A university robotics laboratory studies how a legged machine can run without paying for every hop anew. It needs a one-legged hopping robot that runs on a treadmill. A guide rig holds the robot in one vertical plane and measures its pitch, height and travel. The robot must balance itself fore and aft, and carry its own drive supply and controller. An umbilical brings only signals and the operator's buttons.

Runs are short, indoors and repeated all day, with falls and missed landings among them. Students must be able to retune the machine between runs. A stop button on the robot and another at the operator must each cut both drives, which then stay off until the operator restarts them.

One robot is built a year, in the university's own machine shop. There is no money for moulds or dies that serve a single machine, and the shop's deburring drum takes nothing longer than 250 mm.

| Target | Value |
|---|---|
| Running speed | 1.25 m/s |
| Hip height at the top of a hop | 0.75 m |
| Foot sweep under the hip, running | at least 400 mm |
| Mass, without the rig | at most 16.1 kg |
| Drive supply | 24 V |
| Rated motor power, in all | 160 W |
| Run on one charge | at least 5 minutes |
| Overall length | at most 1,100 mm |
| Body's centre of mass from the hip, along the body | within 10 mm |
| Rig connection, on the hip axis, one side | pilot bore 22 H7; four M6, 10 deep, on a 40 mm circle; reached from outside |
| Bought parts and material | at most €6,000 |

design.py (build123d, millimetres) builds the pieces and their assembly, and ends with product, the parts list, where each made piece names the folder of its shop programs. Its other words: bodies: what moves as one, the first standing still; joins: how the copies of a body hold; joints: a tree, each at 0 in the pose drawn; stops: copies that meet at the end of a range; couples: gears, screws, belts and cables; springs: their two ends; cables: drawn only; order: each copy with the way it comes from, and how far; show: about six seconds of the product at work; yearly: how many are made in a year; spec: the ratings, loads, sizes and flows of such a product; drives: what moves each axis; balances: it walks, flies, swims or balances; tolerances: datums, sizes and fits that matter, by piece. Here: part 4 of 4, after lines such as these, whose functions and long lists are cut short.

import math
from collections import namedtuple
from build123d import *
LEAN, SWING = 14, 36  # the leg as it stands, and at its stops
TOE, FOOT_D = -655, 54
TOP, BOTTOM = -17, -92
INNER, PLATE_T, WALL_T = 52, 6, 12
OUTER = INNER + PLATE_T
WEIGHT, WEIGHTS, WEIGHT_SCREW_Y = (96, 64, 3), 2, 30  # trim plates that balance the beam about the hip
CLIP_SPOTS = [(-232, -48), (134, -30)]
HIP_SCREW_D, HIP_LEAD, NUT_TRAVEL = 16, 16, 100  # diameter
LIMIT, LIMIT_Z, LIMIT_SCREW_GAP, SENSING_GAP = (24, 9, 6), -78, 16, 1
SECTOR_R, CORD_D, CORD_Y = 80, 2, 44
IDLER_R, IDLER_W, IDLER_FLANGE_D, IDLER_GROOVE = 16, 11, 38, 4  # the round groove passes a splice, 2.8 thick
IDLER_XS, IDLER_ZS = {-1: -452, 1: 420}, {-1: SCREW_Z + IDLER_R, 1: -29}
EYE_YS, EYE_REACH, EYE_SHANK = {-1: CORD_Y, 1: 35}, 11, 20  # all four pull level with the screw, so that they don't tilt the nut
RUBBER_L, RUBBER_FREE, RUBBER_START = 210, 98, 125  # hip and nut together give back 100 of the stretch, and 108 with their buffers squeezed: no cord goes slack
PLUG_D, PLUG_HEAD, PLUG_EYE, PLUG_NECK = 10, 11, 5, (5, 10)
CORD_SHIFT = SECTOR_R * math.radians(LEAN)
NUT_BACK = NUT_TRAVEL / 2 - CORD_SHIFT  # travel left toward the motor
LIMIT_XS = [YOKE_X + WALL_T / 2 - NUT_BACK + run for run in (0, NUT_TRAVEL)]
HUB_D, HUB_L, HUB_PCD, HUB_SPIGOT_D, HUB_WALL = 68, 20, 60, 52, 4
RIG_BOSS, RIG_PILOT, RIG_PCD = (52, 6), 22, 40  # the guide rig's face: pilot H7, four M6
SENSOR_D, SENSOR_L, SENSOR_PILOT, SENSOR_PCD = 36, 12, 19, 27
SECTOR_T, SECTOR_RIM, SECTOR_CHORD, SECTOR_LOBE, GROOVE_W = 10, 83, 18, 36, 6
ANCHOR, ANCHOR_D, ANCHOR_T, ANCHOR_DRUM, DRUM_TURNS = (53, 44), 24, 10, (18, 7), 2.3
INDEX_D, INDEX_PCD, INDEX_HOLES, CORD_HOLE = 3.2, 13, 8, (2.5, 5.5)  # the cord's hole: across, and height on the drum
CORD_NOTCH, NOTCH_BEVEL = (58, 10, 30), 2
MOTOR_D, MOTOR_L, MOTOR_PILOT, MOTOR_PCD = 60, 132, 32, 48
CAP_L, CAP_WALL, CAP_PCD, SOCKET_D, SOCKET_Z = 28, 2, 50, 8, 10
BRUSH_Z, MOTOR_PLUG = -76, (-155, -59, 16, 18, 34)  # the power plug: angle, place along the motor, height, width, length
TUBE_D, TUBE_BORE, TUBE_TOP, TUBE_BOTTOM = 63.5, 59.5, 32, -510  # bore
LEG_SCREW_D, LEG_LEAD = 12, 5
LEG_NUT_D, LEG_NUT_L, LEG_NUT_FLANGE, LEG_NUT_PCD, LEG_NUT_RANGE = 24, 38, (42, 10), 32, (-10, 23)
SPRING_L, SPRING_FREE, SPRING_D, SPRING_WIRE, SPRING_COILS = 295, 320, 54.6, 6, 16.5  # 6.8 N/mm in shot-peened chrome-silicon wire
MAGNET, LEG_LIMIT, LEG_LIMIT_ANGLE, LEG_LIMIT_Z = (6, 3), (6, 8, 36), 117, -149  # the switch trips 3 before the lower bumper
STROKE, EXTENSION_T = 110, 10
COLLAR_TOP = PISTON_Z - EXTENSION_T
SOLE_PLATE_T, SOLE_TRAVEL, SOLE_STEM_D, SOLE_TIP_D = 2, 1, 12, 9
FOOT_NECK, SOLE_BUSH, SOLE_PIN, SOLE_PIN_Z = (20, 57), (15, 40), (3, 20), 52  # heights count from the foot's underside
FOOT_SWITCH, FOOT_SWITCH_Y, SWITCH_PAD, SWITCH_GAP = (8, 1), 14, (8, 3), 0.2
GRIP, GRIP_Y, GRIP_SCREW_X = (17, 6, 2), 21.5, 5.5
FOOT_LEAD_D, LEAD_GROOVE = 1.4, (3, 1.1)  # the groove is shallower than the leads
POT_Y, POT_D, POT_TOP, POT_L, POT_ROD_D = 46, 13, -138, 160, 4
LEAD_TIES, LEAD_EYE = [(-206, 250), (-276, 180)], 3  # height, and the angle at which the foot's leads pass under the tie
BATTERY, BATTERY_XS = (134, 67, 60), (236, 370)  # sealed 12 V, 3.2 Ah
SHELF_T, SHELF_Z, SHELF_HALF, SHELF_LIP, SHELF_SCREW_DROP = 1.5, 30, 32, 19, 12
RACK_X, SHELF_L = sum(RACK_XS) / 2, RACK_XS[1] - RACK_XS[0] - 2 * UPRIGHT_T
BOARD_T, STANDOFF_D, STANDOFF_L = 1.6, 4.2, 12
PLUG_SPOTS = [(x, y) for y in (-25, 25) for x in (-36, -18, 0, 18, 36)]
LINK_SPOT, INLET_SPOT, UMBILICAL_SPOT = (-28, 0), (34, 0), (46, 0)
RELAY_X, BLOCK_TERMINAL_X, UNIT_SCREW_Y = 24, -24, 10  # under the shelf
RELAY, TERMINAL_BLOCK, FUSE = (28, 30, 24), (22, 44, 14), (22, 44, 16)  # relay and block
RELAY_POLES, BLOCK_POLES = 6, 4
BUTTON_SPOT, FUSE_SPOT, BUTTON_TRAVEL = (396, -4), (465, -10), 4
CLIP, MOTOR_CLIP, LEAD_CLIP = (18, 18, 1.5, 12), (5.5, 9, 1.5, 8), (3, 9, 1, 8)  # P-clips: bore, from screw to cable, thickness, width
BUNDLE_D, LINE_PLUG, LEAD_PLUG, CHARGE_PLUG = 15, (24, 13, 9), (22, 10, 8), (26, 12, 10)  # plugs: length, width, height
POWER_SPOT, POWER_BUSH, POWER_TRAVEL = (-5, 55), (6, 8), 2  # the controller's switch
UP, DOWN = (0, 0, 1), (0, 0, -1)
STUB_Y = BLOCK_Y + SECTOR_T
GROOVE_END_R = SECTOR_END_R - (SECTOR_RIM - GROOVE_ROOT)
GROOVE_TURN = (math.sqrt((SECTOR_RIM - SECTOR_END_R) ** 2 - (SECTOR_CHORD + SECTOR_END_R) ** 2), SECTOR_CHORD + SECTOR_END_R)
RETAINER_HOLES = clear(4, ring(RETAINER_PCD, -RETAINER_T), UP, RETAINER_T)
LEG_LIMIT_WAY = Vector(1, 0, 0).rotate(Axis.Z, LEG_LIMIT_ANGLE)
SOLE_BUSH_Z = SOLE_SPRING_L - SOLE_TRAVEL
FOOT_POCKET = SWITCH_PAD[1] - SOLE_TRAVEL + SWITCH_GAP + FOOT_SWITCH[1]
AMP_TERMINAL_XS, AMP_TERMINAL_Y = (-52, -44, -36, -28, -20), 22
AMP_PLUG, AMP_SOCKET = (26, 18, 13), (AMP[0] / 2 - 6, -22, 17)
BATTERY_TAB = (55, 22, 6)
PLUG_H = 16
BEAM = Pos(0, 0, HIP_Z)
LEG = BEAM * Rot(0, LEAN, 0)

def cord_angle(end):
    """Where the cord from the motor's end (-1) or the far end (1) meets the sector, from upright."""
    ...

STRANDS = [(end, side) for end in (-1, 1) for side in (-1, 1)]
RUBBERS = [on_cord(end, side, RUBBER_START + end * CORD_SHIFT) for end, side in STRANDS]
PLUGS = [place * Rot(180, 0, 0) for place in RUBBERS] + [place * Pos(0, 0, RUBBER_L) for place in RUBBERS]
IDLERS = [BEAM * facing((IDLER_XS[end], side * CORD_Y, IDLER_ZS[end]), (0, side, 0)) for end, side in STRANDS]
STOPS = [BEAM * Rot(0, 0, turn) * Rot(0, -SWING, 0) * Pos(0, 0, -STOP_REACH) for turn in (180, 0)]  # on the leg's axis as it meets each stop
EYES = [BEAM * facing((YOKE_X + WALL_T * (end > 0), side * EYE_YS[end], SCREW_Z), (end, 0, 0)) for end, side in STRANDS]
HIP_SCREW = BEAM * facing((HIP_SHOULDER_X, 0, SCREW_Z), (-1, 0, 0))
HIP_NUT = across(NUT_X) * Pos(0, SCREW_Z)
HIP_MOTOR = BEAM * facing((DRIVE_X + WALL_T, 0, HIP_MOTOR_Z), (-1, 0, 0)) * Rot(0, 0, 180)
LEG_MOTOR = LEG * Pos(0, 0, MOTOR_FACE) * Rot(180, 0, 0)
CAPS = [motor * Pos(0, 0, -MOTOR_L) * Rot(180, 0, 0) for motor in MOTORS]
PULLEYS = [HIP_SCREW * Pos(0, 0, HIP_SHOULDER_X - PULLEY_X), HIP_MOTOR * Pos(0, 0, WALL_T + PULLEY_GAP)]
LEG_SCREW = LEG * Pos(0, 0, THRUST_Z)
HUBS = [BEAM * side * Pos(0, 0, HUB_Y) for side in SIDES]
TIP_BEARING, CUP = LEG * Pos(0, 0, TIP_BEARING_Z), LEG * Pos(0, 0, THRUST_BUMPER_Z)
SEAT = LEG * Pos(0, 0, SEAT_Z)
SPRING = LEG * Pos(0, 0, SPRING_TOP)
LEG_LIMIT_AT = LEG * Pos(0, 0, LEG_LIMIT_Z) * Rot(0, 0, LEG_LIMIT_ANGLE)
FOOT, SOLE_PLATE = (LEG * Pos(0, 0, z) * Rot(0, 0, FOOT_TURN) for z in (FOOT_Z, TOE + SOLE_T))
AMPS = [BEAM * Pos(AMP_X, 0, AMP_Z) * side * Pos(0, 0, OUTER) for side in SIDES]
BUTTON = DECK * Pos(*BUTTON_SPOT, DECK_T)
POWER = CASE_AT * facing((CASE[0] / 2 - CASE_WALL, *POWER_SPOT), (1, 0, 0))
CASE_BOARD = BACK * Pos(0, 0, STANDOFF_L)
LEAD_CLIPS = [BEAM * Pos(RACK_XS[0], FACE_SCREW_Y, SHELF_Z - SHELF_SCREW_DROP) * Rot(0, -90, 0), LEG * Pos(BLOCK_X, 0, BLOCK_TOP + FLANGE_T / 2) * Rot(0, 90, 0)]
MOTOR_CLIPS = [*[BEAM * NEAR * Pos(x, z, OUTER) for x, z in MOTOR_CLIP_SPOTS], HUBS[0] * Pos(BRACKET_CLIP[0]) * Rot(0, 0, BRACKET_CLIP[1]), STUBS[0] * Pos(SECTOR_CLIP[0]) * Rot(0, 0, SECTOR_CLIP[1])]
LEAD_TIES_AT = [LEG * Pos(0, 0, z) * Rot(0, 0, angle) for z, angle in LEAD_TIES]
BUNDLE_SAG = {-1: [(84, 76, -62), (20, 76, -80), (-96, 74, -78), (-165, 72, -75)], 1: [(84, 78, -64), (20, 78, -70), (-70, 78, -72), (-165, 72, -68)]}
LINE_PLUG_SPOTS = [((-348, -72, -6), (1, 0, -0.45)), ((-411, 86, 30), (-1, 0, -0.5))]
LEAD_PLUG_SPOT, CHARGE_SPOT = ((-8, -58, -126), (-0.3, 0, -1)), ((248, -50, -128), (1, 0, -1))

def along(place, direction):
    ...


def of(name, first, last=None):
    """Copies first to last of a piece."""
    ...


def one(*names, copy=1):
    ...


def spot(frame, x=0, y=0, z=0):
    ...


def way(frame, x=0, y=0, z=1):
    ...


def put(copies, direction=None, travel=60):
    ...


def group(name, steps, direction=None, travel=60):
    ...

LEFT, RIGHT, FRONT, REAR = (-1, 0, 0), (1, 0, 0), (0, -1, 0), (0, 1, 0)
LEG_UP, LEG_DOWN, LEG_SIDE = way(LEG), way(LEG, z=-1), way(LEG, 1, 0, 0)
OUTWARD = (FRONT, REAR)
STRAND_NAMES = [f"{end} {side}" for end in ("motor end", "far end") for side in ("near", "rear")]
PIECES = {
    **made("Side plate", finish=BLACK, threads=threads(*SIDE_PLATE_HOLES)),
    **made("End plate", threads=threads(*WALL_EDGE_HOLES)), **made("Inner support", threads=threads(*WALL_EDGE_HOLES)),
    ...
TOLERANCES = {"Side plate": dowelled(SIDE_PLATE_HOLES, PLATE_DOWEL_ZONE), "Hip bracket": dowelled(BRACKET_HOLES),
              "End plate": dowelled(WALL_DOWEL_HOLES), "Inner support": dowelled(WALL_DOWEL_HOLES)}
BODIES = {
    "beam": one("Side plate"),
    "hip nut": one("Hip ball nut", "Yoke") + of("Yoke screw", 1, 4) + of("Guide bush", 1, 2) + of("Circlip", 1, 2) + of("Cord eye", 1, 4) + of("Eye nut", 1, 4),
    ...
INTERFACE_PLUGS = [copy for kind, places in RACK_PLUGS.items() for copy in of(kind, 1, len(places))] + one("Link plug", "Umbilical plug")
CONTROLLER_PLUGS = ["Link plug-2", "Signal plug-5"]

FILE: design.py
JOINS = [
    *[[f"Hip inner ring-{k}", f"Stub axle-{k}", "press"] for k in (1, 2)],
    *[[f"Stop pad-{k}", f"Stop bar-{(k + 1) // 2}", "glue"] for k in range(1, 5)],
    *[[f"Lead tie-{k}", "Leg tube-1", "tie"] for k in (1, 2)],
    *[[f"{a}-{k}", f"{b}-{k}", "press"] for k in (1, 2) for a, b in (("Code wheel", "Motor rotor"), ("Encoder plug", "Encoder"), ("Amplifier plug", "Amplifier"))],
    *[[f"{a}-{k}", b, how] for k in (1, 2) for a, b, how in (("Guide bush", "Yoke-1", "press"), ("Grommet", "Case-1", "snap"),
                                                            ("Pot clamp", "Leg tube-1", "clamp"), ("Pot clamp", "Leg pot-1", "clamp"))],
    *[[f"Dowel-{k}", f"Side plate-{1 + (k > 6)}", "press"] for k in range(1, 13)],
    *[[f"Battery pad-{k}", on, "glue"] for k, on in enumerate(of("Cross bar", 1, 2) + one("Far member"), 1)],
    *[[f"Idler outer ring-{k}", f"Idler-{k}", "press"] for k in range(1, 5)],
    *[[f"Motor tie-{k}", f"Motor stator-{(k + 1) // 2}", "tie"] for k in range(1, 5)],
    *[[f"Lashing-{k}", f"Spring plug-{k}", "tie"] for k in range(1, 9)],  # the twine binds the rubber behind the bead, and the bead takes the pull
    *[[f"Lashing-{k}", f"Hip spring-{k}", "tie"] for k in range(1, 5)],
    *[[f"Standoff-{k}", "Shelf-1" if k < 5 else "Case back-1", "press"] for k in range(1, 9)],
    *[[plug, "Interface board-1", "solder"] for plug in INTERFACE_PLUGS],
    *[[plug, "Controller board-1", "solder"] for plug in CONTROLLER_PLUGS],
    *[[*one(a, b), how] for a, b, how in (
        ("Nut bumper", "Screw housing", "glue"), ("Leg bumper", "Retainer", "glue"), ("Floating inner ring", "Hip ball screw", "press"), ("Piston ring", "Piston", "press"), ("Rod bush", "Collar", "press"),
        ("Rod wiper", "Collar", "press"), ("Extension stop", "Collar", "glue"), ("Sole", "Sole plate", "glue"), ("Foot switch", "Foot", "glue"),
        ("Foot buffer", "Collar", "glue"), ("Thrust bumper", "Bumper cup", "glue"), ("Magnet", "Spring seat", "glue"), ("Leg limit switch", "Leg tube", "clamp"),
        ("Seat ring", "Spring seat", "press"), ("Sensor pin", "Stub axle", "press"), ("Sole bush", "Foot", "press"), ("Sole pin", "Foot", "press"), ("Switch pad", "Sole plate", "glue"),
        ("Leg tie", "Leg tube", "tie"), ("Leg marker", "Leg tube", "glue"), ("Amplifier marker", "Amplifier", "glue"), ("Case marker", "Case cover", "glue"))],
    ["Nut bumper-2", "Inner support-1", "glue"], ["Thrust outer ring-5", "Bumper cup-1", "press"],
]

HIP_RANGE, NUT_RANGE = [-SWING - LEAN, SWING - LEAN], [-NUT_BACK, NUT_TRAVEL - NUT_BACK]
CORD_RATIO = math.radians(SECTOR_R)  # mm of cord a degree


def joint(name, kind, on, frame, axis, span=None, moves=None, **more):
    return {"name": name, "type": kind, "on": on, "moves": moves or name, "at": spot(frame), "axis": list(axis), **({"range": span} if span else {}), **more}


JOINTS = [
    joint("hip", "hinge", "beam", BEAM, REAR, HIP_RANGE, "leg", lifted=True),  # the leg swings in flight
    joint("hip nut", "slide", "beam", HIP_NUT, RIGHT, NUT_RANGE),
    joint("hip screw", "hinge", "beam", HIP_SCREW, RIGHT),
    joint("hip rotor", "hinge", "beam", HIP_MOTOR, RIGHT),
    joint("leg nut", "slide", "leg", SEAT, LEG_UP, list(LEG_NUT_RANGE)),
    joint("leg screw", "hinge", "leg", LEG_SCREW, LEG_UP),
    joint("leg slide", "slide", "leg", LEG * Pos(0, 0, COLLAR_TOP), LEG_UP, [0, STROKE], "lower leg"),
    joint("bumper cup", "hinge", "leg screw", CUP, LEG_UP),
    joint("sole", "slide", "lower leg", FOOT * Pos(0, 0, SOLE_BUSH_Z + SOLE_BUSH[1] / 2), LEG_UP, [0, SOLE_TRAVEL]),
    joint("stop button", "slide", "beam", BUTTON, DOWN, [0, BUTTON_TRAVEL], holds_by=one("Stop switch", "Stop button")),
    joint("power button", "slide", "beam", POWER, LEFT, [0, POWER_TRAVEL], holds_by=one("Power switch", "Power button")),
    *[joint(f"{name} idler", "hinge", "beam", place, REAR) for name, place in zip(STRAND_NAMES, IDLERS)],
    *[joint(f"{name} upper plug", "slide", "beam", place, way(place), sorted(end * CORD_RATIO * v for v in HIP_RANGE), slack=True) for name, place, (end, _) in zip(STRAND_NAMES, RUBBERS, STRANDS)],
    *[joint(f"{name} lower plug", "slide", "beam", place, way(place), sorted(-end * v for v in NUT_RANGE), slack=True) for name, place, (end, _) in zip(STRAND_NAMES, PLUGS[4:], STRANDS)],
]

COUPLES = [
    {"follows": "hip screw", "drive": "hip nut", "ratio": -360 / HIP_LEAD, "between": one("Hip ball screw", "Hip ball nut"), "unit": True},
    {"follows": "hip rotor", "drive": "hip screw", "between": one("Motor pulley", "Screw pulley"), "belt": "Belt-1"},
    {"follows": "leg screw", "drive": "leg nut", "ratio": -360 / LEG_LEAD, "between": one("Leg ball screw", "Leg ball nut"), "unit": True},
    *[{"follows": f"{name} lower plug", "drive": "hip nut", "ratio": -end, "cable": True} for name, (end, _) in zip(STRAND_NAMES, STRANDS)],
    *[{"follows": f"{name} upper plug", "drive": "hip", "ratio": end * CORD_RATIO, "cable": True} for name, (end, _) in zip(STRAND_NAMES, STRANDS)],
]


def motor_steps(k, back):
    """Encoder, cap, plug and ties of motor k."""
    both = (2 * k - 1, 2 * k)
    return [put(one("Encoder", "Code wheel", copy=k), back), put(of("Encoder screw", *both), back), put(of("Encoder cap", k), back), put(of("Cap screw", *both), back),
            put(of("Encoder plug", k), way(CAPS[k - 1], 1, 0, 0)), {"put": of("Motor tie", *both), "in_place": "tied"}]


def bearing(name, k):
    return one(f"{name} inner ring", f"{name} outer ring", copy=k)


LEG_STEPS = [
    put(one("Leg ball screw", "Leg ball nut")),
    *group("seat", [put(one("Spring seat")), put(one("Magnet"), way(LEG, *LEG_LIMIT_WAY), 20), put(one("Seat ring"), LEG_UP)], LEG_DOWN), put(of("Seat screw", 1, 4), LEG_UP, 150),
    *group("retainer", [put(one("Retainer")), put(one("Leg bumper"), LEG_DOWN)], LEG_UP, 130), put(bearing("Thrust", 3), LEG_UP), put(bearing("Thrust", 4), LEG_UP),
    put(of("Locknut", 2), LEG_UP), put(of("Coupling hub", 1), LEG_UP), put(of("Coupling set screw", 1), LEG_SIDE, 30), put(one("Thrust housing"), LEG_UP, 80),
    *[{"put": of("Retainer screw", k), "path": [way(LEG, z=-14), way(LEG, x, y, 0)]} for k, (x, y, _) in enumerate(RETAINER_HOLES.spots, 1)],
    *group("tip", [put(one("Bumper cup")), put(bearing("Thrust", 5), LEG_DOWN), put(one("Thrust bumper"), LEG_UP)], LEG_DOWN), put(one("Tip washer"), LEG_DOWN), put(one("Tip screw"), LEG_DOWN),
    put(one("Spring guide"), LEG_DOWN), put(one("Leg tube"), LEG_DOWN, 310), put(one("Hip block"), LEG_DOWN, 580), put(one("Coupling spider"), LEG_UP),
    *group("leg motor", [put(one("Motor stator", "Motor rotor", copy=2)), *motor_steps(2, LEG_UP), put(one("Motor flange"), LEG_DOWN), put(of("Leg motor screw", 1, 4), LEG_DOWN),
                         put(of("Coupling hub", 2), LEG_DOWN), put(of("Coupling set screw", 2), LEG_SIDE, 40)], LEG_UP),
    put(of("Flange screw", 1, 4), LEG_UP, 170), put(one("Nut key"), REAR, 20), put(one("Key screw"), REAR, 30),
    put(one("Leg limit switch"), LEG_DOWN, 410), put(of("Pot clamp", 1), LEG_DOWN, 340), put(of("Pot clamp", 2), LEG_DOWN, 260), put(one("Leg spring"), LEG_DOWN, 400),
    *group("piston", [put(one("Piston")), put(one("Piston ring"), LEG_UP), put(one("Lower rod"), LEG_DOWN)], LEG_DOWN, 130),
    *group("collar", [put(one("Collar")), put(one("Rod bush"), LEG_DOWN), put(one("Rod wiper"), LEG_DOWN), put(one("Extension stop"), LEG_UP)], LEG_DOWN, 210),
    put(one("Foot buffer"), LEG_DOWN, 150),
    *group("foot", [put(one("Foot")), put(one("Sole bush"), LEG_DOWN), put(one("Foot switch", "Cord grip"), LEG_DOWN), put(of("Grip screw", 1, 2), LEG_UP), put(one("Sole spring"), LEG_DOWN),
                    *group("sole", [put(one("Sole plate")), put(one("Switch pad"), LEG_UP), put(one("Sole"), LEG_DOWN)], LEG_DOWN, 70), put(one("Sole pin"), way(FOOT, 1, 0, 0), 30)], LEG_DOWN, 70),
    put(one("Lug pin"), REAR, 30), put(one("Pot eye"), REAR, 30), put(one("Leg pot", "Leg pot rod"), LEG_UP, 230), put(one("Pot nut"), LEG_DOWN, 20),
    put(of("Clamp screw", 1, 4), LEG_SIDE, 40), put(of("Lead clip", 2), LEG_SIDE, 30), put(of("Clip screw", 5), LEG_SIDE, 30),
    *group("near sector", [put(one("Sector")), put(of("Motor clip", 5), FRONT), put(one("Sector clip screw"), FRONT), put(one("Sector clip nut"), REAR)], FRONT), put(of("Sector", 2), REAR),
    *group("near axle", [put(one("Stub axle")), put(one("Sensor pin"), FRONT), put(one("Sensor coupling"), FRONT), put(one("Sensor set screw"), LEG_DOWN, 20)], FRONT), put(of("Stub axle", 2), REAR),
    *[step for k, out in enumerate(OUTWARD, 1) for step in (put(of("Axle screw", 4 * k - 3, 4 * k), out),
                                                            put(of("Cord anchor", 2 * k - 1, 2 * k), out), put(of("Anchor screw", 2 * k - 1, 2 * k), out))],
    put(one("Leg marker"), way(LEG, 0.2, -1, 0), 40), {"put": one("Leg tie") + of("Lead tie", 1, 2), "in_place": "tied"},
]

HIP_DRIVE_STEPS = [
    put(one("End plate")),
    *group("hip screw", [
        put(one("Hip ball screw", "Hip ball nut")),
        *group("yoke", [put(one("Yoke")), put(of("Guide bush", 1, 2), RIGHT), {"put": of("Circlip", 1, 2), "in_place": "opened"},
                        *[step for k, (end, _) in enumerate(STRANDS, 1) for step in group(f"eye {k}", [put(of("Cord eye", k)), put(of("Eye nut", k), (-end, 0, 0), 30)], (end, 0, 0), 30)]], LEFT, 160),
        put(of("Yoke screw", 1, 4), RIGHT),
        *group("housing", [put(one("Screw housing")), put(of("Nut bumper", 1), RIGHT)], LEFT, 90),
        put(bearing("Thrust", 1), LEFT), put(bearing("Thrust", 2), LEFT), put(of("Locknut", 1), LEFT)], RIGHT, 250),
    put(of("Housing screw", 1, 4), LEFT), put(of("Guide rod", 1, 2), RIGHT, 220), put(of("Rod screw", 1, 2), LEFT),
    *group("hip motor", [put(one("Motor stator", "Motor rotor")), *motor_steps(1, RIGHT)], RIGHT, 50), put(of("Slot washer", 1, 4), LEFT), put(of("Hip motor screw", 1, 4), LEFT),
    *group("support", [put(one("Inner support")), put(of("Nut bumper", 2), LEFT)], RIGHT), put(bearing("Floating", 1), RIGHT),
    *group("belt drive", [put(one("Screw pulley", "Motor pulley")), {"put": one("Belt"), "in_place": "wound"}], LEFT),
    *[put(of("Pulley set screw", k), way(place, 1, 0, 0), 60) for k, place in enumerate(PULLEYS, 1)],
]


def side_steps(k):
    """A side plate with its dowels and idlers."""
    inward, idlers = OUTWARD[2 - k], (k, k + 2)
    return [put(of("Side plate", k)), put(of("Dowel", 6 * k - 5, 6 * k - 2), inward, 20), put(of("Dowel", 6 * k - 1, 6 * k), OUTWARD[k - 1], 20),
            *[put([f"{name}-{n}" for n in idlers], inward) for name in ("Cord keeper", "Idler spacer")],
            *[step for n in idlers for step in group(f"idler {n}", [put(of("Idler", n)), put(bearing("Idler", n), OUTWARD[k - 1]), {"put": of("Idler circlip", n), "in_place": "opened"}], inward)],
            put([f"Idler screw-{n}" for n in idlers], inward)]


RACK_STEPS = [
    *group("shelf", [put(one("Shelf")), put(of("Standoff", 1, 4), DOWN), put(one("Relay", "Terminal block"), DOWN), put(of("Relay screw", 1, 4), UP)]),
    *[step for k, (inward, outward) in enumerate(((RIGHT, LEFT), (LEFT, RIGHT)), 1) for step in (
        *group(f"upright {k}", [put(of("Cross bar", k)), put(of("Battery pad", k), DOWN), put(of("Upright", k), inward), put(of("Upright screw", 2 * k - 1, 2 * k), inward)], outward),
        *[put(one("Lead clip"), outward)] * (k == 1), put(of("Shelf screw", 2 * k - 1, 2 * k), outward),
        *[{"put": of("Shelf nut", n), "path": [[12 * inward[0], 0, 0], [0, 30 * side, 0]]} for n, side in ((2 * k - 1, 1), (2 * k, -1))])],
    *group("interface", [put(one("Interface board")), put(INTERFACE_PLUGS, UP)], UP), put(of("Board screw", 1, 4), UP),
]

# Fine threads, locknuts and screws get medium thread locker; next to the acrylic uprights, nylon patches and nuts do instead.
ORDER = [
    *group("hip drive", HIP_DRIVE_STEPS),
    *group("rear side", [*side_steps(2), put(of("Limit switch", 1, 2), FRONT), put(of("Limit screw", 1, 4), FRONT)], REAR),
    *group("far member", [put(one("Far member")), put(of("Battery pad", 3), LEFT)], FRONT), put(of("Cross bar", 3), FRONT),
    *[step for k in (1, 2) for step in group(f"stop {k}", [put(of("Stop bar", k)), put(of("Stop pad", 2 * k - 1), way(STOPS[k - 1], -1, 0, 0)), put(of("Stop pad", 2 * k), way(STOPS[k - 1], -1, 0, 0))], FRONT)],
    put(of("Frame screw", 11, 20) + of("Bar screw", 7, 8), REAR),
    *group("leg", LEG_STEPS, FRONT, 160),
    *group("near side", side_steps(1), FRONT), put(of("Frame screw", 1, 10) + of("Bar screw", 1, 2), FRONT),
    *[step for k, out in enumerate(OUTWARD, 1) for step in (put(of("Hip bracket", k), out), put(of("Bracket screw", 6 * k - 5, 6 * k), out), put(bearing("Hip", k), out))],
    *group("near hub", [put(one("Hub")), put(one("Hip sensor", "Hip sensor shaft"), FRONT), put(of("Sensor screw", 1, 3), REAR)], FRONT),
    put(of("Hub screw", 1, 4), FRONT), put(of("Sensor set screw", 2), LEG_DOWN, 35), put(one("Wave washer"), REAR), put(one("Rig hub"), REAR), put(of("Hub screw", 5, 8), REAR),
    put(one("Battery tray"), DOWN), put(of("Tray screw", 1, 4), DOWN), put(of("Battery", 1), UP, 100), put(of("Battery", 2), UP, 100),
    *group("rack", RACK_STEPS, UP), put(of("Bar screw", 3, 6), FRONT), put(of("Bar screw", 9, 12), REAR),
    *group("deck", [put(one("Deck")), put(one("Stop switch", "Stop button"), UP), put(one("Fuse holder"), UP), put(of("Switch screw", 1, 4), DOWN)], UP), put(of("Deck screw", 1, 4), UP),
    # The tube's ends are opened over the beads, and lashed while it is held stretched.
    *[step for k in range(1, 5) for step in group(f"hip spring {k}", [
        put(of("Spring plug", k) + of("Spring plug", k + 4)), {"put": of("Hip spring", k), "in_place": "opened"},
        {"put": of("Lashing", k) + of("Lashing", k + 4), "in_place": "tied"}], UP, 150)],
    # With the nut centred and the leg square, the four anchors are wound up in turn until the springs pull alike, then locked and clamped. Latex that has set is taken up the same way.
    put(of("Lock screw", 1, 2), FRONT), put(of("Lock screw", 3, 4), REAR),
    *[step for k, out in enumerate(OUTWARD, 1) for step in (put(of("Amplifier", k), out), put(of("Amplifier screw", 4 * k - 3, 4 * k), out),
                                                            put(of("Amplifier plug", k), way(AMPS[k - 1], 1, 0, 0), 10),
                                                            put(of("Cable clip", 2 * k - 1, 2 * k), out), put(of("Clip screw", 2 * k - 1, 2 * k), out))],
    put(of("Motor clip", 1, 4), FRONT), put(of("Clip screw", 6, 9), FRONT), put(one("Amplifier marker"), FRONT),
    *group("back", [put(one("Case back")), put(of("Standoff", 5, 8), REAR)], FRONT), put(of("Back screw", 1, 2), FRONT),

    *group("controller", [put(one("Controller board")), put(CONTROLLER_PLUGS, FRONT)], FRONT), put(of("Board screw", 5, 8), FRONT), put(of("Case post", 1, 4), FRONT),
    *group("case", [put(one("Case")), put(of("Grommet", 1, 2), LEFT, 20), {"put": one("Power switch", "Power button"), "path": [[-16, 0, 0], [0, -40, 0]]},
                    put(one("Power switch nut"), RIGHT, 20)], FRONT, 90),
    put(one("Case cover"), FRONT), put(of("Cover screw", 1, 4), FRONT), put(one("Case marker"), FRONT),
    put(one("Converter"), DOWN), put(of("Slab screw", 1, 4), DOWN), put(one("Logic battery"), UP), put(of("Slab screw", 5, 8), UP),
    put(one("Motor plug", "Foot plug", "Charge socket"), FRONT), put(of("Motor plug", 2), REAR), {"put": of("Harness tie", 1, 3), "in_place": "tied"},
    *[put(of("Trim weight", k), RIGHT) for k in range(1, WEIGHTS + 1)], put(of("Weight screw", 1, 2), RIGHT),
]


def lower_cord(k, end, side):
    """From the yoke's eye round the idler to the spring. The cords are braided polyethylene (UHMWPE), 4 kN, with spliced eyes; they carry 460 N at most."""
    idler, plug, turn = BEAM * Pos(IDLER_XS[end], side * CORD_Y, IDLER_ZS[end]), PLUGS[k + 4], math.degrees(cord_angle(end))
    wrap = [idler * Rot(0, end * 180 + (turn - end * 180) * n / 4, 0) for n in range(5)]
    return [["hip nut", spot(EYES[k], z=EYE_REACH + 3), [end, 0, 0]], *[["beam", spot(place, z=IDLER_R), way(place, -end, 0, 0)] for place in wrap],
            [f"{STRAND_NAMES[k]} lower plug", spot(plug, z=PLUG_EYE + 2), way(plug, z=-1)]]


def upper_cord(k, end, side):
    """From the spring over the sector, round its end, and round the anchor to the hole in its drum."""
    y, turn = side * (CORD_Y + end * GROOVE_W / 4), GROOVE_END_R + CORD_D / 2
    wrap = [("beam", BEAM * Rot(0, math.degrees(cord_angle(end)), 0))] + [("leg", LEG * Rot(0, -end * angle, 0)) for angle in (22, 44, 66)]
    drum, climb = (ANCHOR_DRUM[0] + CORD_D) / 2, CORD_HOLE[1] - CORD_D / 2
    winding = [LEG * Pos(-end * ANCHOR[0], side * (STUB_Y + CORD_D / 2 + climb * n / 12), ANCHOR[1]) * Rot(0, end * (360 * DRUM_TURNS * n / 12 - 20), 0) for n in range(13)]
    return [[f"{STRAND_NAMES[k]} upper plug", spot(PLUGS[k], z=PLUG_EYE + 2), way(PLUGS[k])],
            *[[body, spot(place, 0, y, SECTOR_R), way(place, -end, 0, 0)] for body, place in wrap],
            ["leg", spot(LEG, -end * (GROOVE_TURN[0] + turn), y, GROOVE_TURN[1]), LEG_DOWN],
            ["leg", spot(LEG, -end * GROOVE_TURN[0], y, GROOVE_TURN[1] - turn), way(LEG, end, 0, -0.1)],
            ["leg", spot(LEG, -end * (CORD_NOTCH[0] + 3), y, SECTOR_CHORD), way(LEG, end * 0.8, 0, 0.6)],
            ["leg", spot(LEG, -end * CORD_NOTCH[0], side * STUB_Y, CORD_NOTCH[2] - 1), way(LEG, 0, side * 0.5, 0.9)],
            *[["leg", spot(place, -end * drum), way(place)] for place in winding]]


CORDS = [{"d": CORD_D, "finish": "#5a4a28 plastic", "through": cord(k, *strand)} for k, strand in enumerate(STRANDS) for cord in (lower_cord, upper_cord)]


def on_beam(x, y, z):
    return "beam", Vector(spot(BEAM, x, y, z))


def on_leg(x, y, z, body="leg"):
    return body, Vector(spot(LEG, x, y, z))


def beam_path(*points):
    return [on_beam(*point) for point in points]


def leg_path(*points):
    return [on_leg(*point) for point in points]


def wire(d, colour, leaves, points, enters):
    """A cable through points; between its ends it runs on smoothly from neighbour to neighbour."""
    places = [place for _, place in points]
    ways = [Vector(leaves), *[((b - a).normalized() + (c - b).normalized()) for a, b, c in zip(places, places[1:], places[2:])], Vector(enters)]
    return {"d": d, "finish": f"{colour} plastic",
            "through": [[body, [round(v, 2) for v in place], [round(v, 3) for v in along.normalized()]] for (body, place), along in zip(points, ways)]}


def pair(d, colours, leaves, points, enters, starts=((), ()), ends=((), ())):
    """Two single wires side by side, each with a start and an end of its own if these are given."""
    return [wire(d, colour, leaves, [*start, *[(body, place + Vector(0, side * d / 2, 0)) for body, place in points], *end], enters)
            for side, colour, start, end in zip((-1, 1), colours, starts, ends)]


def bundle(side, seat, first=0, last=None):
    """One cable's line in the bundle along the near (-1) or rear (1) side, from the rack toward the motor. Seat 0 is its middle, 1 to 6 lie round it."""
    dy, dz = (5.8 * f(math.radians(60 * seat)) * bool(seat) for f in (math.cos, math.sin))
    inside, drop, thick, _ = CLIP
    clip_y, (far_clip, near_clip) = OUTER + thick + inside / 2, [(x, z - drop) for x, z in CLIP_SPOTS]
    line = [(232, 68, 52), (198, 75, 4), (near_clip[0] + 22, clip_y, near_clip[1] + 4), (near_clip[0], clip_y, near_clip[1]), *BUNDLE_SAG[side], (far_clip[0], clip_y, far_clip[1])]
    return beam_path(*[(x - 0.8 * dz * (k < 2), side * (y + dy), z + dz * (0.6 if k < 2 else 1)) for k, (x, y, z) in enumerate(line)][first:last])


PLUG_TOP = SHELF_Z - SHELF_T + STANDOFF_L + BOARD_T + PLUG_H


def from_plug(k, *loop):
    """Plug k of the interface board, and the loop above it."""
    return beam_path((RACK_X + PLUG_SPOTS[k][0], PLUG_SPOTS[k][1], PLUG_TOP), *loop)


def amp_terminals(k, *numbers):
    return [[("beam", Vector(spot(AMPS[k], AMP_TERMINAL_XS[n], AMP_TERMINAL_Y + 10, 17)))] for n in numbers]


def amp_socket(k):
    return "beam", Vector(spot(AMPS[k] * Pos(AMP_SOCKET), AMP_PLUG[0]))


def motor_plug(body, motor):
    return body, Vector(spot(motor * Rot(0, 0, MOTOR_PLUG[0]), MOTOR_D / 2 + 9, -MOTOR_PLUG[3] / 2, MOTOR_PLUG[1] - 6))


def battery_tab(k, side):
    return on_beam(BATTERY_XS[k] + (1 - 2 * k) * BATTERY_TAB[0], side * BATTERY_TAB[1], BOTTOM + BATTERY[2] + BATTERY_TAB[2])


def posts(x, size, poles):
    """The terminals of the relay or the terminal block, under the shelf, from near to rear."""
    return [on_beam(RACK_X + x, size[1] * (n - (poles - 1) / 2) / poles, SHELF_Z - SHELF_T - size[2] - 4) for n in range(poles)]


def plug_ends(plug, length):
    """Where a lead enters a plug that hangs in it, where it leaves, and its way."""
    return [*[("beam", Vector(spot(along(*plug), z=s * length / 2))) for s in (-1, 1)], plug[1]]


def in_clip(body, place, clip=MOTOR_CLIP, toward=1):
    """A lead on its way through a P-clip, along the clip's x or against it."""
    inside, drop, thick, width = clip
    return [(body, Vector(spot(place, toward * s * (width / 2 + 2), -drop, inside / 2 + thick))) for s in (-1, 0, 1)]


def under_tie(k):
    """The foot's leads on their way down through a tie."""
    return [("leg", Vector(spot(LEAD_TIES_AT[k], (TUBE_D + LEAD_EYE) / 2, 0, z))) for z in (3, -3)]


def in_grip(side):
    """One of the foot's leads, through the cord grip to the switch."""
    x, z = side * LEAD_GROOVE[0] / 4, FOOT_POCKET + LEAD_GROOVE[1] - FOOT_LEAD_D / 2
    return [("lower leg", Vector(spot(FOOT, x, y, z))) for y in (FOOT_D / 2 + 3, GRIP_Y, FOOT_SWITCH_Y + FOOT_SWITCH[0] / 2)]


def coil(x, z, radius, pitch, turns):
    """Spare lead, coiled beside the leg from z downward."""
    return leg_path(*[(x + radius * math.cos(n * math.pi / 2), radius * math.sin(n * math.pi / 2), z - pitch * n / 4) for n in range(4 * turns + 1)])


AMBER, CREAM, GREY, DARK, RED = "#c8921e", "#e4d8ac", "#8c8468", "#3a3020", "#b03018"
# The relay's terminals: 24 V out, holding contact (two), coil (two), 24 V in
RELAY_POSTS, BLOCK_POSTS = posts(RELAY_X, RELAY, RELAY_POLES), posts(BLOCK_TERMINAL_X, TERMINAL_BLOCK, BLOCK_POLES)
SUPPLY_POSTS = ([BLOCK_POSTS[1]], [BLOCK_POSTS[2]])
FUSE_X = FUSE_SPOT[0] - FUSE[0] / 2
(LEG_IN, LEG_OUT, LEG_WAY), (HIP_IN, HIP_OUT, HIP_WAY) = (plug_ends(plug, LINE_PLUG[0]) for plug in LINE_PLUG_SPOTS)
FOOT_IN, FOOT_OUT, FOOT_WAY = plug_ends(LEAD_PLUG_SPOT, LEAD_PLUG[0])
CHARGE_END, CHARGE_WAY = on_beam(*CHARGE_SPOT[0]), CHARGE_SPOT[1]


def round_shelf(k, shift):
    """From plug k, outside the rear hip spring, to under the shelf; shift lays the wires side by side."""
    x = RACK_X + PLUG_SPOTS[k][0] + shift
    return beam_path((x, PLUG_SPOTS[k][1], PLUG_TOP), (x + 4, 30, 82), (x + 10, 44, 80), (x + 12, 58, 40), (x + 12, 59, 0), (x + 12, 40, -10))


# Supply rails
#   24 V, 30 A fuse: Battery-1 and -2 in series > fuse holder > relay > terminal block > both amplifiers (25 A peak each), 2.5 mm2.
#   24 V, 1 A fuse: fuse holder > stop switch > umbilical > the operator's stop button > the start button beside it, or the relay's holding contact
#     > relay coil > watchdog transistor on the interface board > terminal block's minus. Either stop, the watchdog or a pulled umbilical
#     drops the relay and cuts both drives, and only the start button brings them back. The controller reads the relay's state, and commands no current while it is out.
#   24 V, 5 A fuse: fuse holder > charge socket, whose other two poles charge the logic battery. With the fuses drawn, the batteries are isolated.
#   12 V, 1 A: logic battery with its fuse > power switch > converter.   5 V, 0.5 A: converter > controller board > link cable > interface board > encoders and switches.
#   3.3 V, 0.1 A: the controller's regulator > its chips and both potentiometers.
# Loads and sensors
#   Leg motor: Amplifier-1, by Motor plug-1 and the loop round the near hub.   Hip motor: Amplifier-2, by Motor plug-2 and the rear loop.   Each stalls at 17 A.
#   The interface board's near row of plugs, by the near bundle: Amplifier-1's command, hip encoder, hip potentiometer, leg potentiometer, foot switch and leg limit switch.
#   Its rear row: leg encoder, Amplifier-2's command, both hip limit switches, relay, stop switch.
#   Umbilical plug: the operator's stop and start buttons, the guide rig's pitch encoder, and RS-485 for the rig's height and travel. Its cable is the rig's.
WIRES = [
    wire(3.5, DARK, UP, [battery_tab(0, -1), on_beam(303, -22, -14), battery_tab(1, -1)], DOWN),
    wire(3.5, RED, UP, [battery_tab(1, 1), *beam_path((328, 17, -6), (346, 16, -5), (396, 25, -10), (432, 14, -9), (FUSE_X, 6, -9))], RIGHT),
    wire(3.5, RED, LEFT, [*beam_path((FUSE_X, -2, -9), (430, 7, -9), (396, 19, -10), (348, 10, -4), (328, 10, -6), (308, 12, -13)), RELAY_POSTS[5]], UP),
    wire(3.5, RED, DOWN, [RELAY_POSTS[0], *beam_path((284, -13, -13), (260, -15, -8)), BLOCK_POSTS[0]], UP),
    wire(3.5, DARK, UP, [battery_tab(0, 1), *beam_path((282, 22, -13), (260, 18, -7)), BLOCK_POSTS[3]], UP),
    wire(2, RED, LEFT, beam_path((FUSE_X, -12, -7), (432, -9, -7), (BUTTON_SPOT[0] + 18, BUTTON_SPOT[1], -7)), LEFT),
    wire(1.4, RED, UP, [*round_shelf(9, 1), *beam_path((324, 14, -1), (342, 2, -3), (BUTTON_SPOT[0] - 18, BUTTON_SPOT[1], -7))], RIGHT),
    wire(1.4, DARK, UP, [*round_shelf(9, -1), *beam_path((300, 27, -8), (262, 24, -12)), BLOCK_POSTS[3]], UP),
    *[wire(1.4, colour, UP, [*round_shelf(8, 5 - 2 * n), on_beam(RACK_X + RELAY_X + 8 - 2 * n, 5 * n - 4, -9), RELAY_POSTS[n]], UP) for n, colour in enumerate((RED, AMBER, AMBER, DARK), 1)],
    *pair(2, (RED, DARK), LEFT, [*beam_path((232, -17, -8), (200, -18, -8), (190, -44, -11), (191, -63, -18), (194, -65, -84), (222, -54, -108)), CHARGE_END], CHARGE_WAY,
          (beam_path((FUSE_X, -26, -9), (396, -27, -10), (346, -17, -5), (300, -28, -7), (262, -24, -12)), [BLOCK_POSTS[3], on_beam(240, 0, -12)])),
    *pair(2, (RED, DARK), LEFT, [*beam_path((212, -129, 2), (190, -131, -16), (188, -126, -76), (206, -88, -104), (232, -56, -114)), CHARGE_END], CHARGE_WAY),
    *pair(3.5, (CREAM, AMBER), DOWN, [*beam_path((232, -8, -5), (200, -11, -3), (178, -40, -2), (170, -65, -20)), *bundle(-1, 0, 3),
                                      *beam_path((-282, -74, -50), (-345, -88, -13), (-392, -80, -4))], DOWN, SUPPLY_POSTS, amp_terminals(0, 3, 4)),
    *pair(3.5, (GREY, DARK), DOWN, [*beam_path((232, 8, -5), (200, 12, -4), (178, 40, -2), (170, 65, -20)), *bundle(1, 0, 3),
                                    *beam_path((-290, 72, -28), (-338, 68, 14), (-372, 70, 20), (-378, 74, -4))], DOWN, SUPPLY_POSTS, amp_terminals(1, 3, 4)),
    *pair(2.8, (GREY, GREY), UP, [*beam_path((-418, -72, 4), (-388, -72, 9)), LEG_IN], LEG_WAY, amp_terminals(0, 0, 1)),
    # Between bracket and sector the leg motor's leads are 135 long; the hip's stops ask 110 of them.
    *pair(2.8, (GREY, GREY), LEG_WAY, [LEG_OUT, *in_clip("beam", MOTOR_CLIPS[0]), *beam_path((-279, -70, -35), (-256, -78, -40), (-222, -70, -34)), *in_clip("beam", MOTOR_CLIPS[1]),
                                       *beam_path((-156, -72, -26), (-122, -76, -40)), *in_clip("beam", MOTOR_CLIPS[2]), *beam_path((-66, -74, -35), (-20, -76, -45), (14, -73, -42)),
                                       *in_clip("beam", MOTOR_CLIPS[3], toward=-1), *beam_path((58, -80, -6), (64, -100, 16), (56, -94, 38)), on_leg(37, -66, 42), *in_clip("leg", MOTOR_CLIPS[4]),
                                       *leg_path((5, -55, 86), (-4, -47, 101), (-16, -33, 107), (-33, -20, 109), (-42, -4, 110)), motor_plug("leg", LEG_MOTOR)],
          way(LEG_MOTOR * Rot(0, 0, MOTOR_PLUG[0]), 0, 1, 0)),
    *pair(2.8, (GREY, GREY), UP, [*beam_path((-345, 78, 10), (-370, 84, 38)), HIP_IN], HIP_WAY, amp_terminals(1, 0, 1)),
    *pair(2.8, (GREY, GREY), HIP_WAY, [HIP_OUT, *beam_path((-452, 92, -25), (-448, 92, -95), (-432, 82, -116), (-412, 54, -114)), motor_plug("beam", HIP_MOTOR)],
          way(HIP_MOTOR * Rot(0, 0, MOTOR_PLUG[0]), 0, 1, 0)),
    wire(4, CREAM, UP, [*from_plug(0, (242, -28, 84), (256, -44, 90), (252, -62, 76)), *bundle(-1, 1), *beam_path((-268, -76, -76)), amp_socket(0)], LEFT),
    wire(4, AMBER, UP, [*from_plug(1, (262, -24, 92), (282, -40, 104), (270, -66, 82)), *bundle(-1, 5), *beam_path((-270, -72, -84), (-290, -72, -110), (-310, -64, -122)),
                        ("beam", Vector(spot(CAPS[0], 45, 0, SOCKET_Z + 18)))], REAR),
    wire(3, AMBER, UP, [*from_plug(2, (270, -20, 96), (250, -14, 118), (226, -36, 112), (238, -58, 84)), *bundle(-1, 2, 0, 5), *beam_path((56, -96, -58), (24, -112, -30), (4, -115, 0)),
                        ("beam", Vector(spot(HUBS[0], 0, 9, HUB_L + SENSOR_L + 4)))], REAR),
    wire(3, CREAM, UP, [*from_plug(3, (298, -24, 84), (314, -34, 92), (306, -52, 76), (268, -66, 66)), *bundle(-1, 4, 0, 6), *beam_path((4, -70, -96), (10, -56, -132)),
                        *leg_path((32, -32, -176), (38, 0, -184), (30, 32, -170), (16, 46, -126), (0, POT_Y, POT_TOP))], LEG_DOWN),
    wire(2.5, DARK, UP, [*from_plug(4, (312, -22, 86), (336, -36, 90), (330, -62, 66), (272, -70, 62)), *bundle(-1, 3, 0, 6), *beam_path((0, -68, -90), (14, -52, -132)),
                         *leg_path((34, -34, -181), (40, 0, -190), (33, 34, -175), (23, 48, -120), (0, 46, -94)),
                         ("leg", Vector(spot(LEG_LIMIT_AT, (TUBE_D + LEG_LIMIT[0]) / 2, 0, LEG_LIMIT[2])))], LEG_DOWN),
    *pair(FOOT_LEAD_D, (AMBER, CREAM), UP, [*from_plug(4, (316, -26, 80), (332, -42, 78), (322, -62, 58), (272, -76, 58)), *bundle(-1, 6, 0, 6),
                                    *beam_path((0, -86, -88), (12, -92, -110), (32, -78, -116), (22, -64, -100), (4, -60, -100)), FOOT_IN], FOOT_WAY),
    *pair(FOOT_LEAD_D, (AMBER, CREAM), FOOT_WAY, [FOOT_OUT, on_leg(14, -44, -172), *under_tie(0), *leg_path((-16, -34, -217), (-29, -22, -234), (-35, -6, -256)), *under_tie(1), on_leg(-37, -1, -287), *coil(-42, -308, 5, 8, 4),
                                          *leg_path((-40, -3, -366), (-50, -3, -384), (-60, 0, -376), (-50, 3, -366), (-44, 4, -400), (-82, 2, -478), (-108, 6, -548), (-66, 16, -578),
                                                    (4, 34, -580), (44, 22, -592)),
                                          on_leg(44, 30, TOE + 36, "lower leg"), on_leg(34, 33, TOE + 15, "lower leg")], way(FOOT, 0, -1, 0), ends=(in_grip(1), in_grip(-1))),
    # Between its clips the leg encoder's lead is 240 long; the hip's stops ask 205 of it.
    wire(2.5, AMBER, UP, [*from_plug(5, (230, 24, 82), (208, 16, 86), (199, 12, 56)), *in_clip("beam", LEAD_CLIPS[0], LEAD_CLIP, -1),
                          *beam_path((194, 8, 4), (176, 4, -2), (156, 2, -28), (134, 0, -52), (96, -4, -56), (70, -8, -28)), on_leg(45, -9, 14), *in_clip("leg", LEAD_CLIPS[1], LEAD_CLIP, -1),
                          *leg_path((42, -9, 84), (63, -8, 113), (92, -6, 133), (80, -2, 183)), ("leg", Vector(spot(CAPS[1], 43, 0, SOCKET_Z + 6)))], way(LEG, -1, 0, 0)),
    wire(4, DARK, UP, [*from_plug(6, (262, 26, 86), (274, 42, 94), (262, 62, 78)), *bundle(1, 1), *beam_path((-290, 84, -30), (-350, 92, 20), (-412, 98, 28), (-468, 94, -14), (-497, 80, -64)),
                       amp_socket(1)], RIGHT),
    *[wire(2.5, AMBER, UP, [*from_plug(7, (280 + 4 * k, 22, 92), (300 + 6 * k, 34, 106 - 8 * k), (290, 58 + 4 * k, 86)), *bundle(1, 4 + k),
                            *beam_path((-270, 66 + 4 * k, -90), (x + 22, 58, -108 - 4 * k), (x + 4, INNER - 3, -102), (x, INNER - 3, LIMIT_Z - 4.5))], UP) for k, x in enumerate(LIMIT_XS)],
    wire(7, AMBER, UP, [*beam_path((RACK_X + LINK_SPOT[0], 0, PLUG_TOP), (260, -6, 84), (292, -36, 76), (272, -84, 44), (204, -98, 22), (182, -104, -8), (203, -106, -26), (219, -106, -26)),
                        ("beam", Vector(spot(CASE_BOARD, *LINK_SPOT, BOARD_T + PLUG_H)))], REAR),
    wire(2, DARK, LEFT, beam_path((212, -122, 2), (196, -123, -14), (195, -120, -60), (215, -116, -78)), RIGHT),
    wire(2, RED, LEFT, beam_path((212, -118, 2), (194, -116, -14), (194, -96, -40), (204, -92, -46), (219, -92, -46), (270, -112, -40), (303, -115, -41)), RIGHT),
    wire(2, RED, LEFT, beam_path((303, -119, -41), (270, -116, -47), (219, -92, -50), (204, -92, -50), (193, -98, -58), (198, -110, -74), (215, -112, -78)), RIGHT),
    *pair(2, (RED, DARK), LEFT, [*beam_path((215, -88, -78), (196, -90, -62), (204, -92, -48), (219, -92, -48), (262, -104, -50), (292, -96, -42)),
                                 ("beam", Vector(spot(CASE_BOARD, *INLET_SPOT, BOARD_T + PLUG_H)))], REAR),
]

STALL, STEADY, MOTOR_TURNS, SCREW_YIELD = 1.78, 0.3, 37, 0.9  # N m, N m, turns a second, of the ball screws


def drive(name, k, lead):
    newtons = 2000 * math.pi / lead * SCREW_YIELD
    return {"joint": name, "by": one("Motor stator", "Motor rotor", copy=k), "rated": round(STEADY * newtons), "peak": round(STALL * newtons), "speed": MOTOR_TURNS * lead}


def stride(angle, slide, nut, seconds):
    hip = angle - LEAN
    return {"move": {"hip": hip, "hip nut": round(CORD_SHIFT - CORD_RATIO * angle * 2 / 3, 1), "leg slide": slide, "leg nut": nut, "sole": SOLE_TRAVEL * (slide > 0)}, "seconds": seconds}


product = {
    "name": "One-legged running robot",
    "yearly": 1,
    "pieces": PIECES,
    "tolerances": TOLERANCES,
    "bodies": BODIES,
    "joins": JOINS,
    "joints": JOINTS,
    "stops": [{"joint": name, "at": end, "between": between} for name, end, between in (
        ("hip", HIP_RANGE[0], ["Leg tube-1", "Stop pad-4"]), ("hip", HIP_RANGE[1], ["Leg tube-1", "Stop pad-2"]),
        ("hip nut", NUT_RANGE[0], ["Hip ball nut-1", "Nut bumper-1"]), ("hip nut", NUT_RANGE[1], ["Hip ball nut-1", "Nut bumper-2"]),
        ("leg nut", LEG_NUT_RANGE[0], one("Leg ball nut", "Thrust bumper")), ("leg nut", LEG_NUT_RANGE[1], one("Leg ball nut", "Leg bumper")),
        ("sole", 0, one("Sole plate", "Sole pin")), ("sole", SOLE_TRAVEL, one("Sole plate", "Foot")), ("power button", POWER_TRAVEL, one("Power button", "Power switch")),
        ("leg slide", 0, one("Piston", "Extension stop")), ("leg slide", STROKE, one("Foot", "Foot buffer")), ("stop button", BUTTON_TRAVEL, one("Stop button", "Stop switch")))],
    "couples": COUPLES,
    "springs": [{"copy": "Leg spring-1", "from": ["leg nut", spot(SPRING)], "to": ["lower leg", spot(SPRING, z=-SPRING_L)]},
                {"copy": "Sole spring-1", "from": ["lower leg", spot(FOOT, z=SOLE_BUSH_Z)], "to": ["sole", spot(FOOT, z=-SOLE_TRAVEL)]},
                *[{"copy": f"Hip spring-{k}", "from": [f"{name} upper plug", spot(place)], "to": [f"{name} lower plug", spot(place, z=RUBBER_L)]}
                  for k, (name, place) in enumerate(zip(STRAND_NAMES, RUBBERS), 1)]],
    # Neither motor has a brake: without power the springs turn the ball screws back, and the leg nut runs on to its bumper.
    "drives": [drive("hip nut", 1, HIP_LEAD), drive("leg nut", 2, LEG_LEAD)],
    "balances": True,  # in its own plane only: the laboratory's guide rig holds it sideways and measures its pitch, height and travel, and is left out
    "cables": CORDS + WIRES,
    "order": ORDER,
    "show": [step for _ in range(2) for step in (stride(-20, 0, 22, 0.9), stride(0, 99, 14, 0.6), stride(20, 0, -3, 0.6))] + [stride(-20, 0, 22, 0.9), stride(0, 99, 14, 0.6), stride(LEAN, 0, 0, 0.6)],
    "spec": {"grams": 16100, "volts": 24, "watts": 160, "mates": [["Rig hub-1", f"PCD {RIG_PCD}"]],
             "loads": [{"on": "Sole-1", "newtons": 750, "way": LEG_UP}]},  # landing from the 0.75 m apex at 1.25 m/s
}
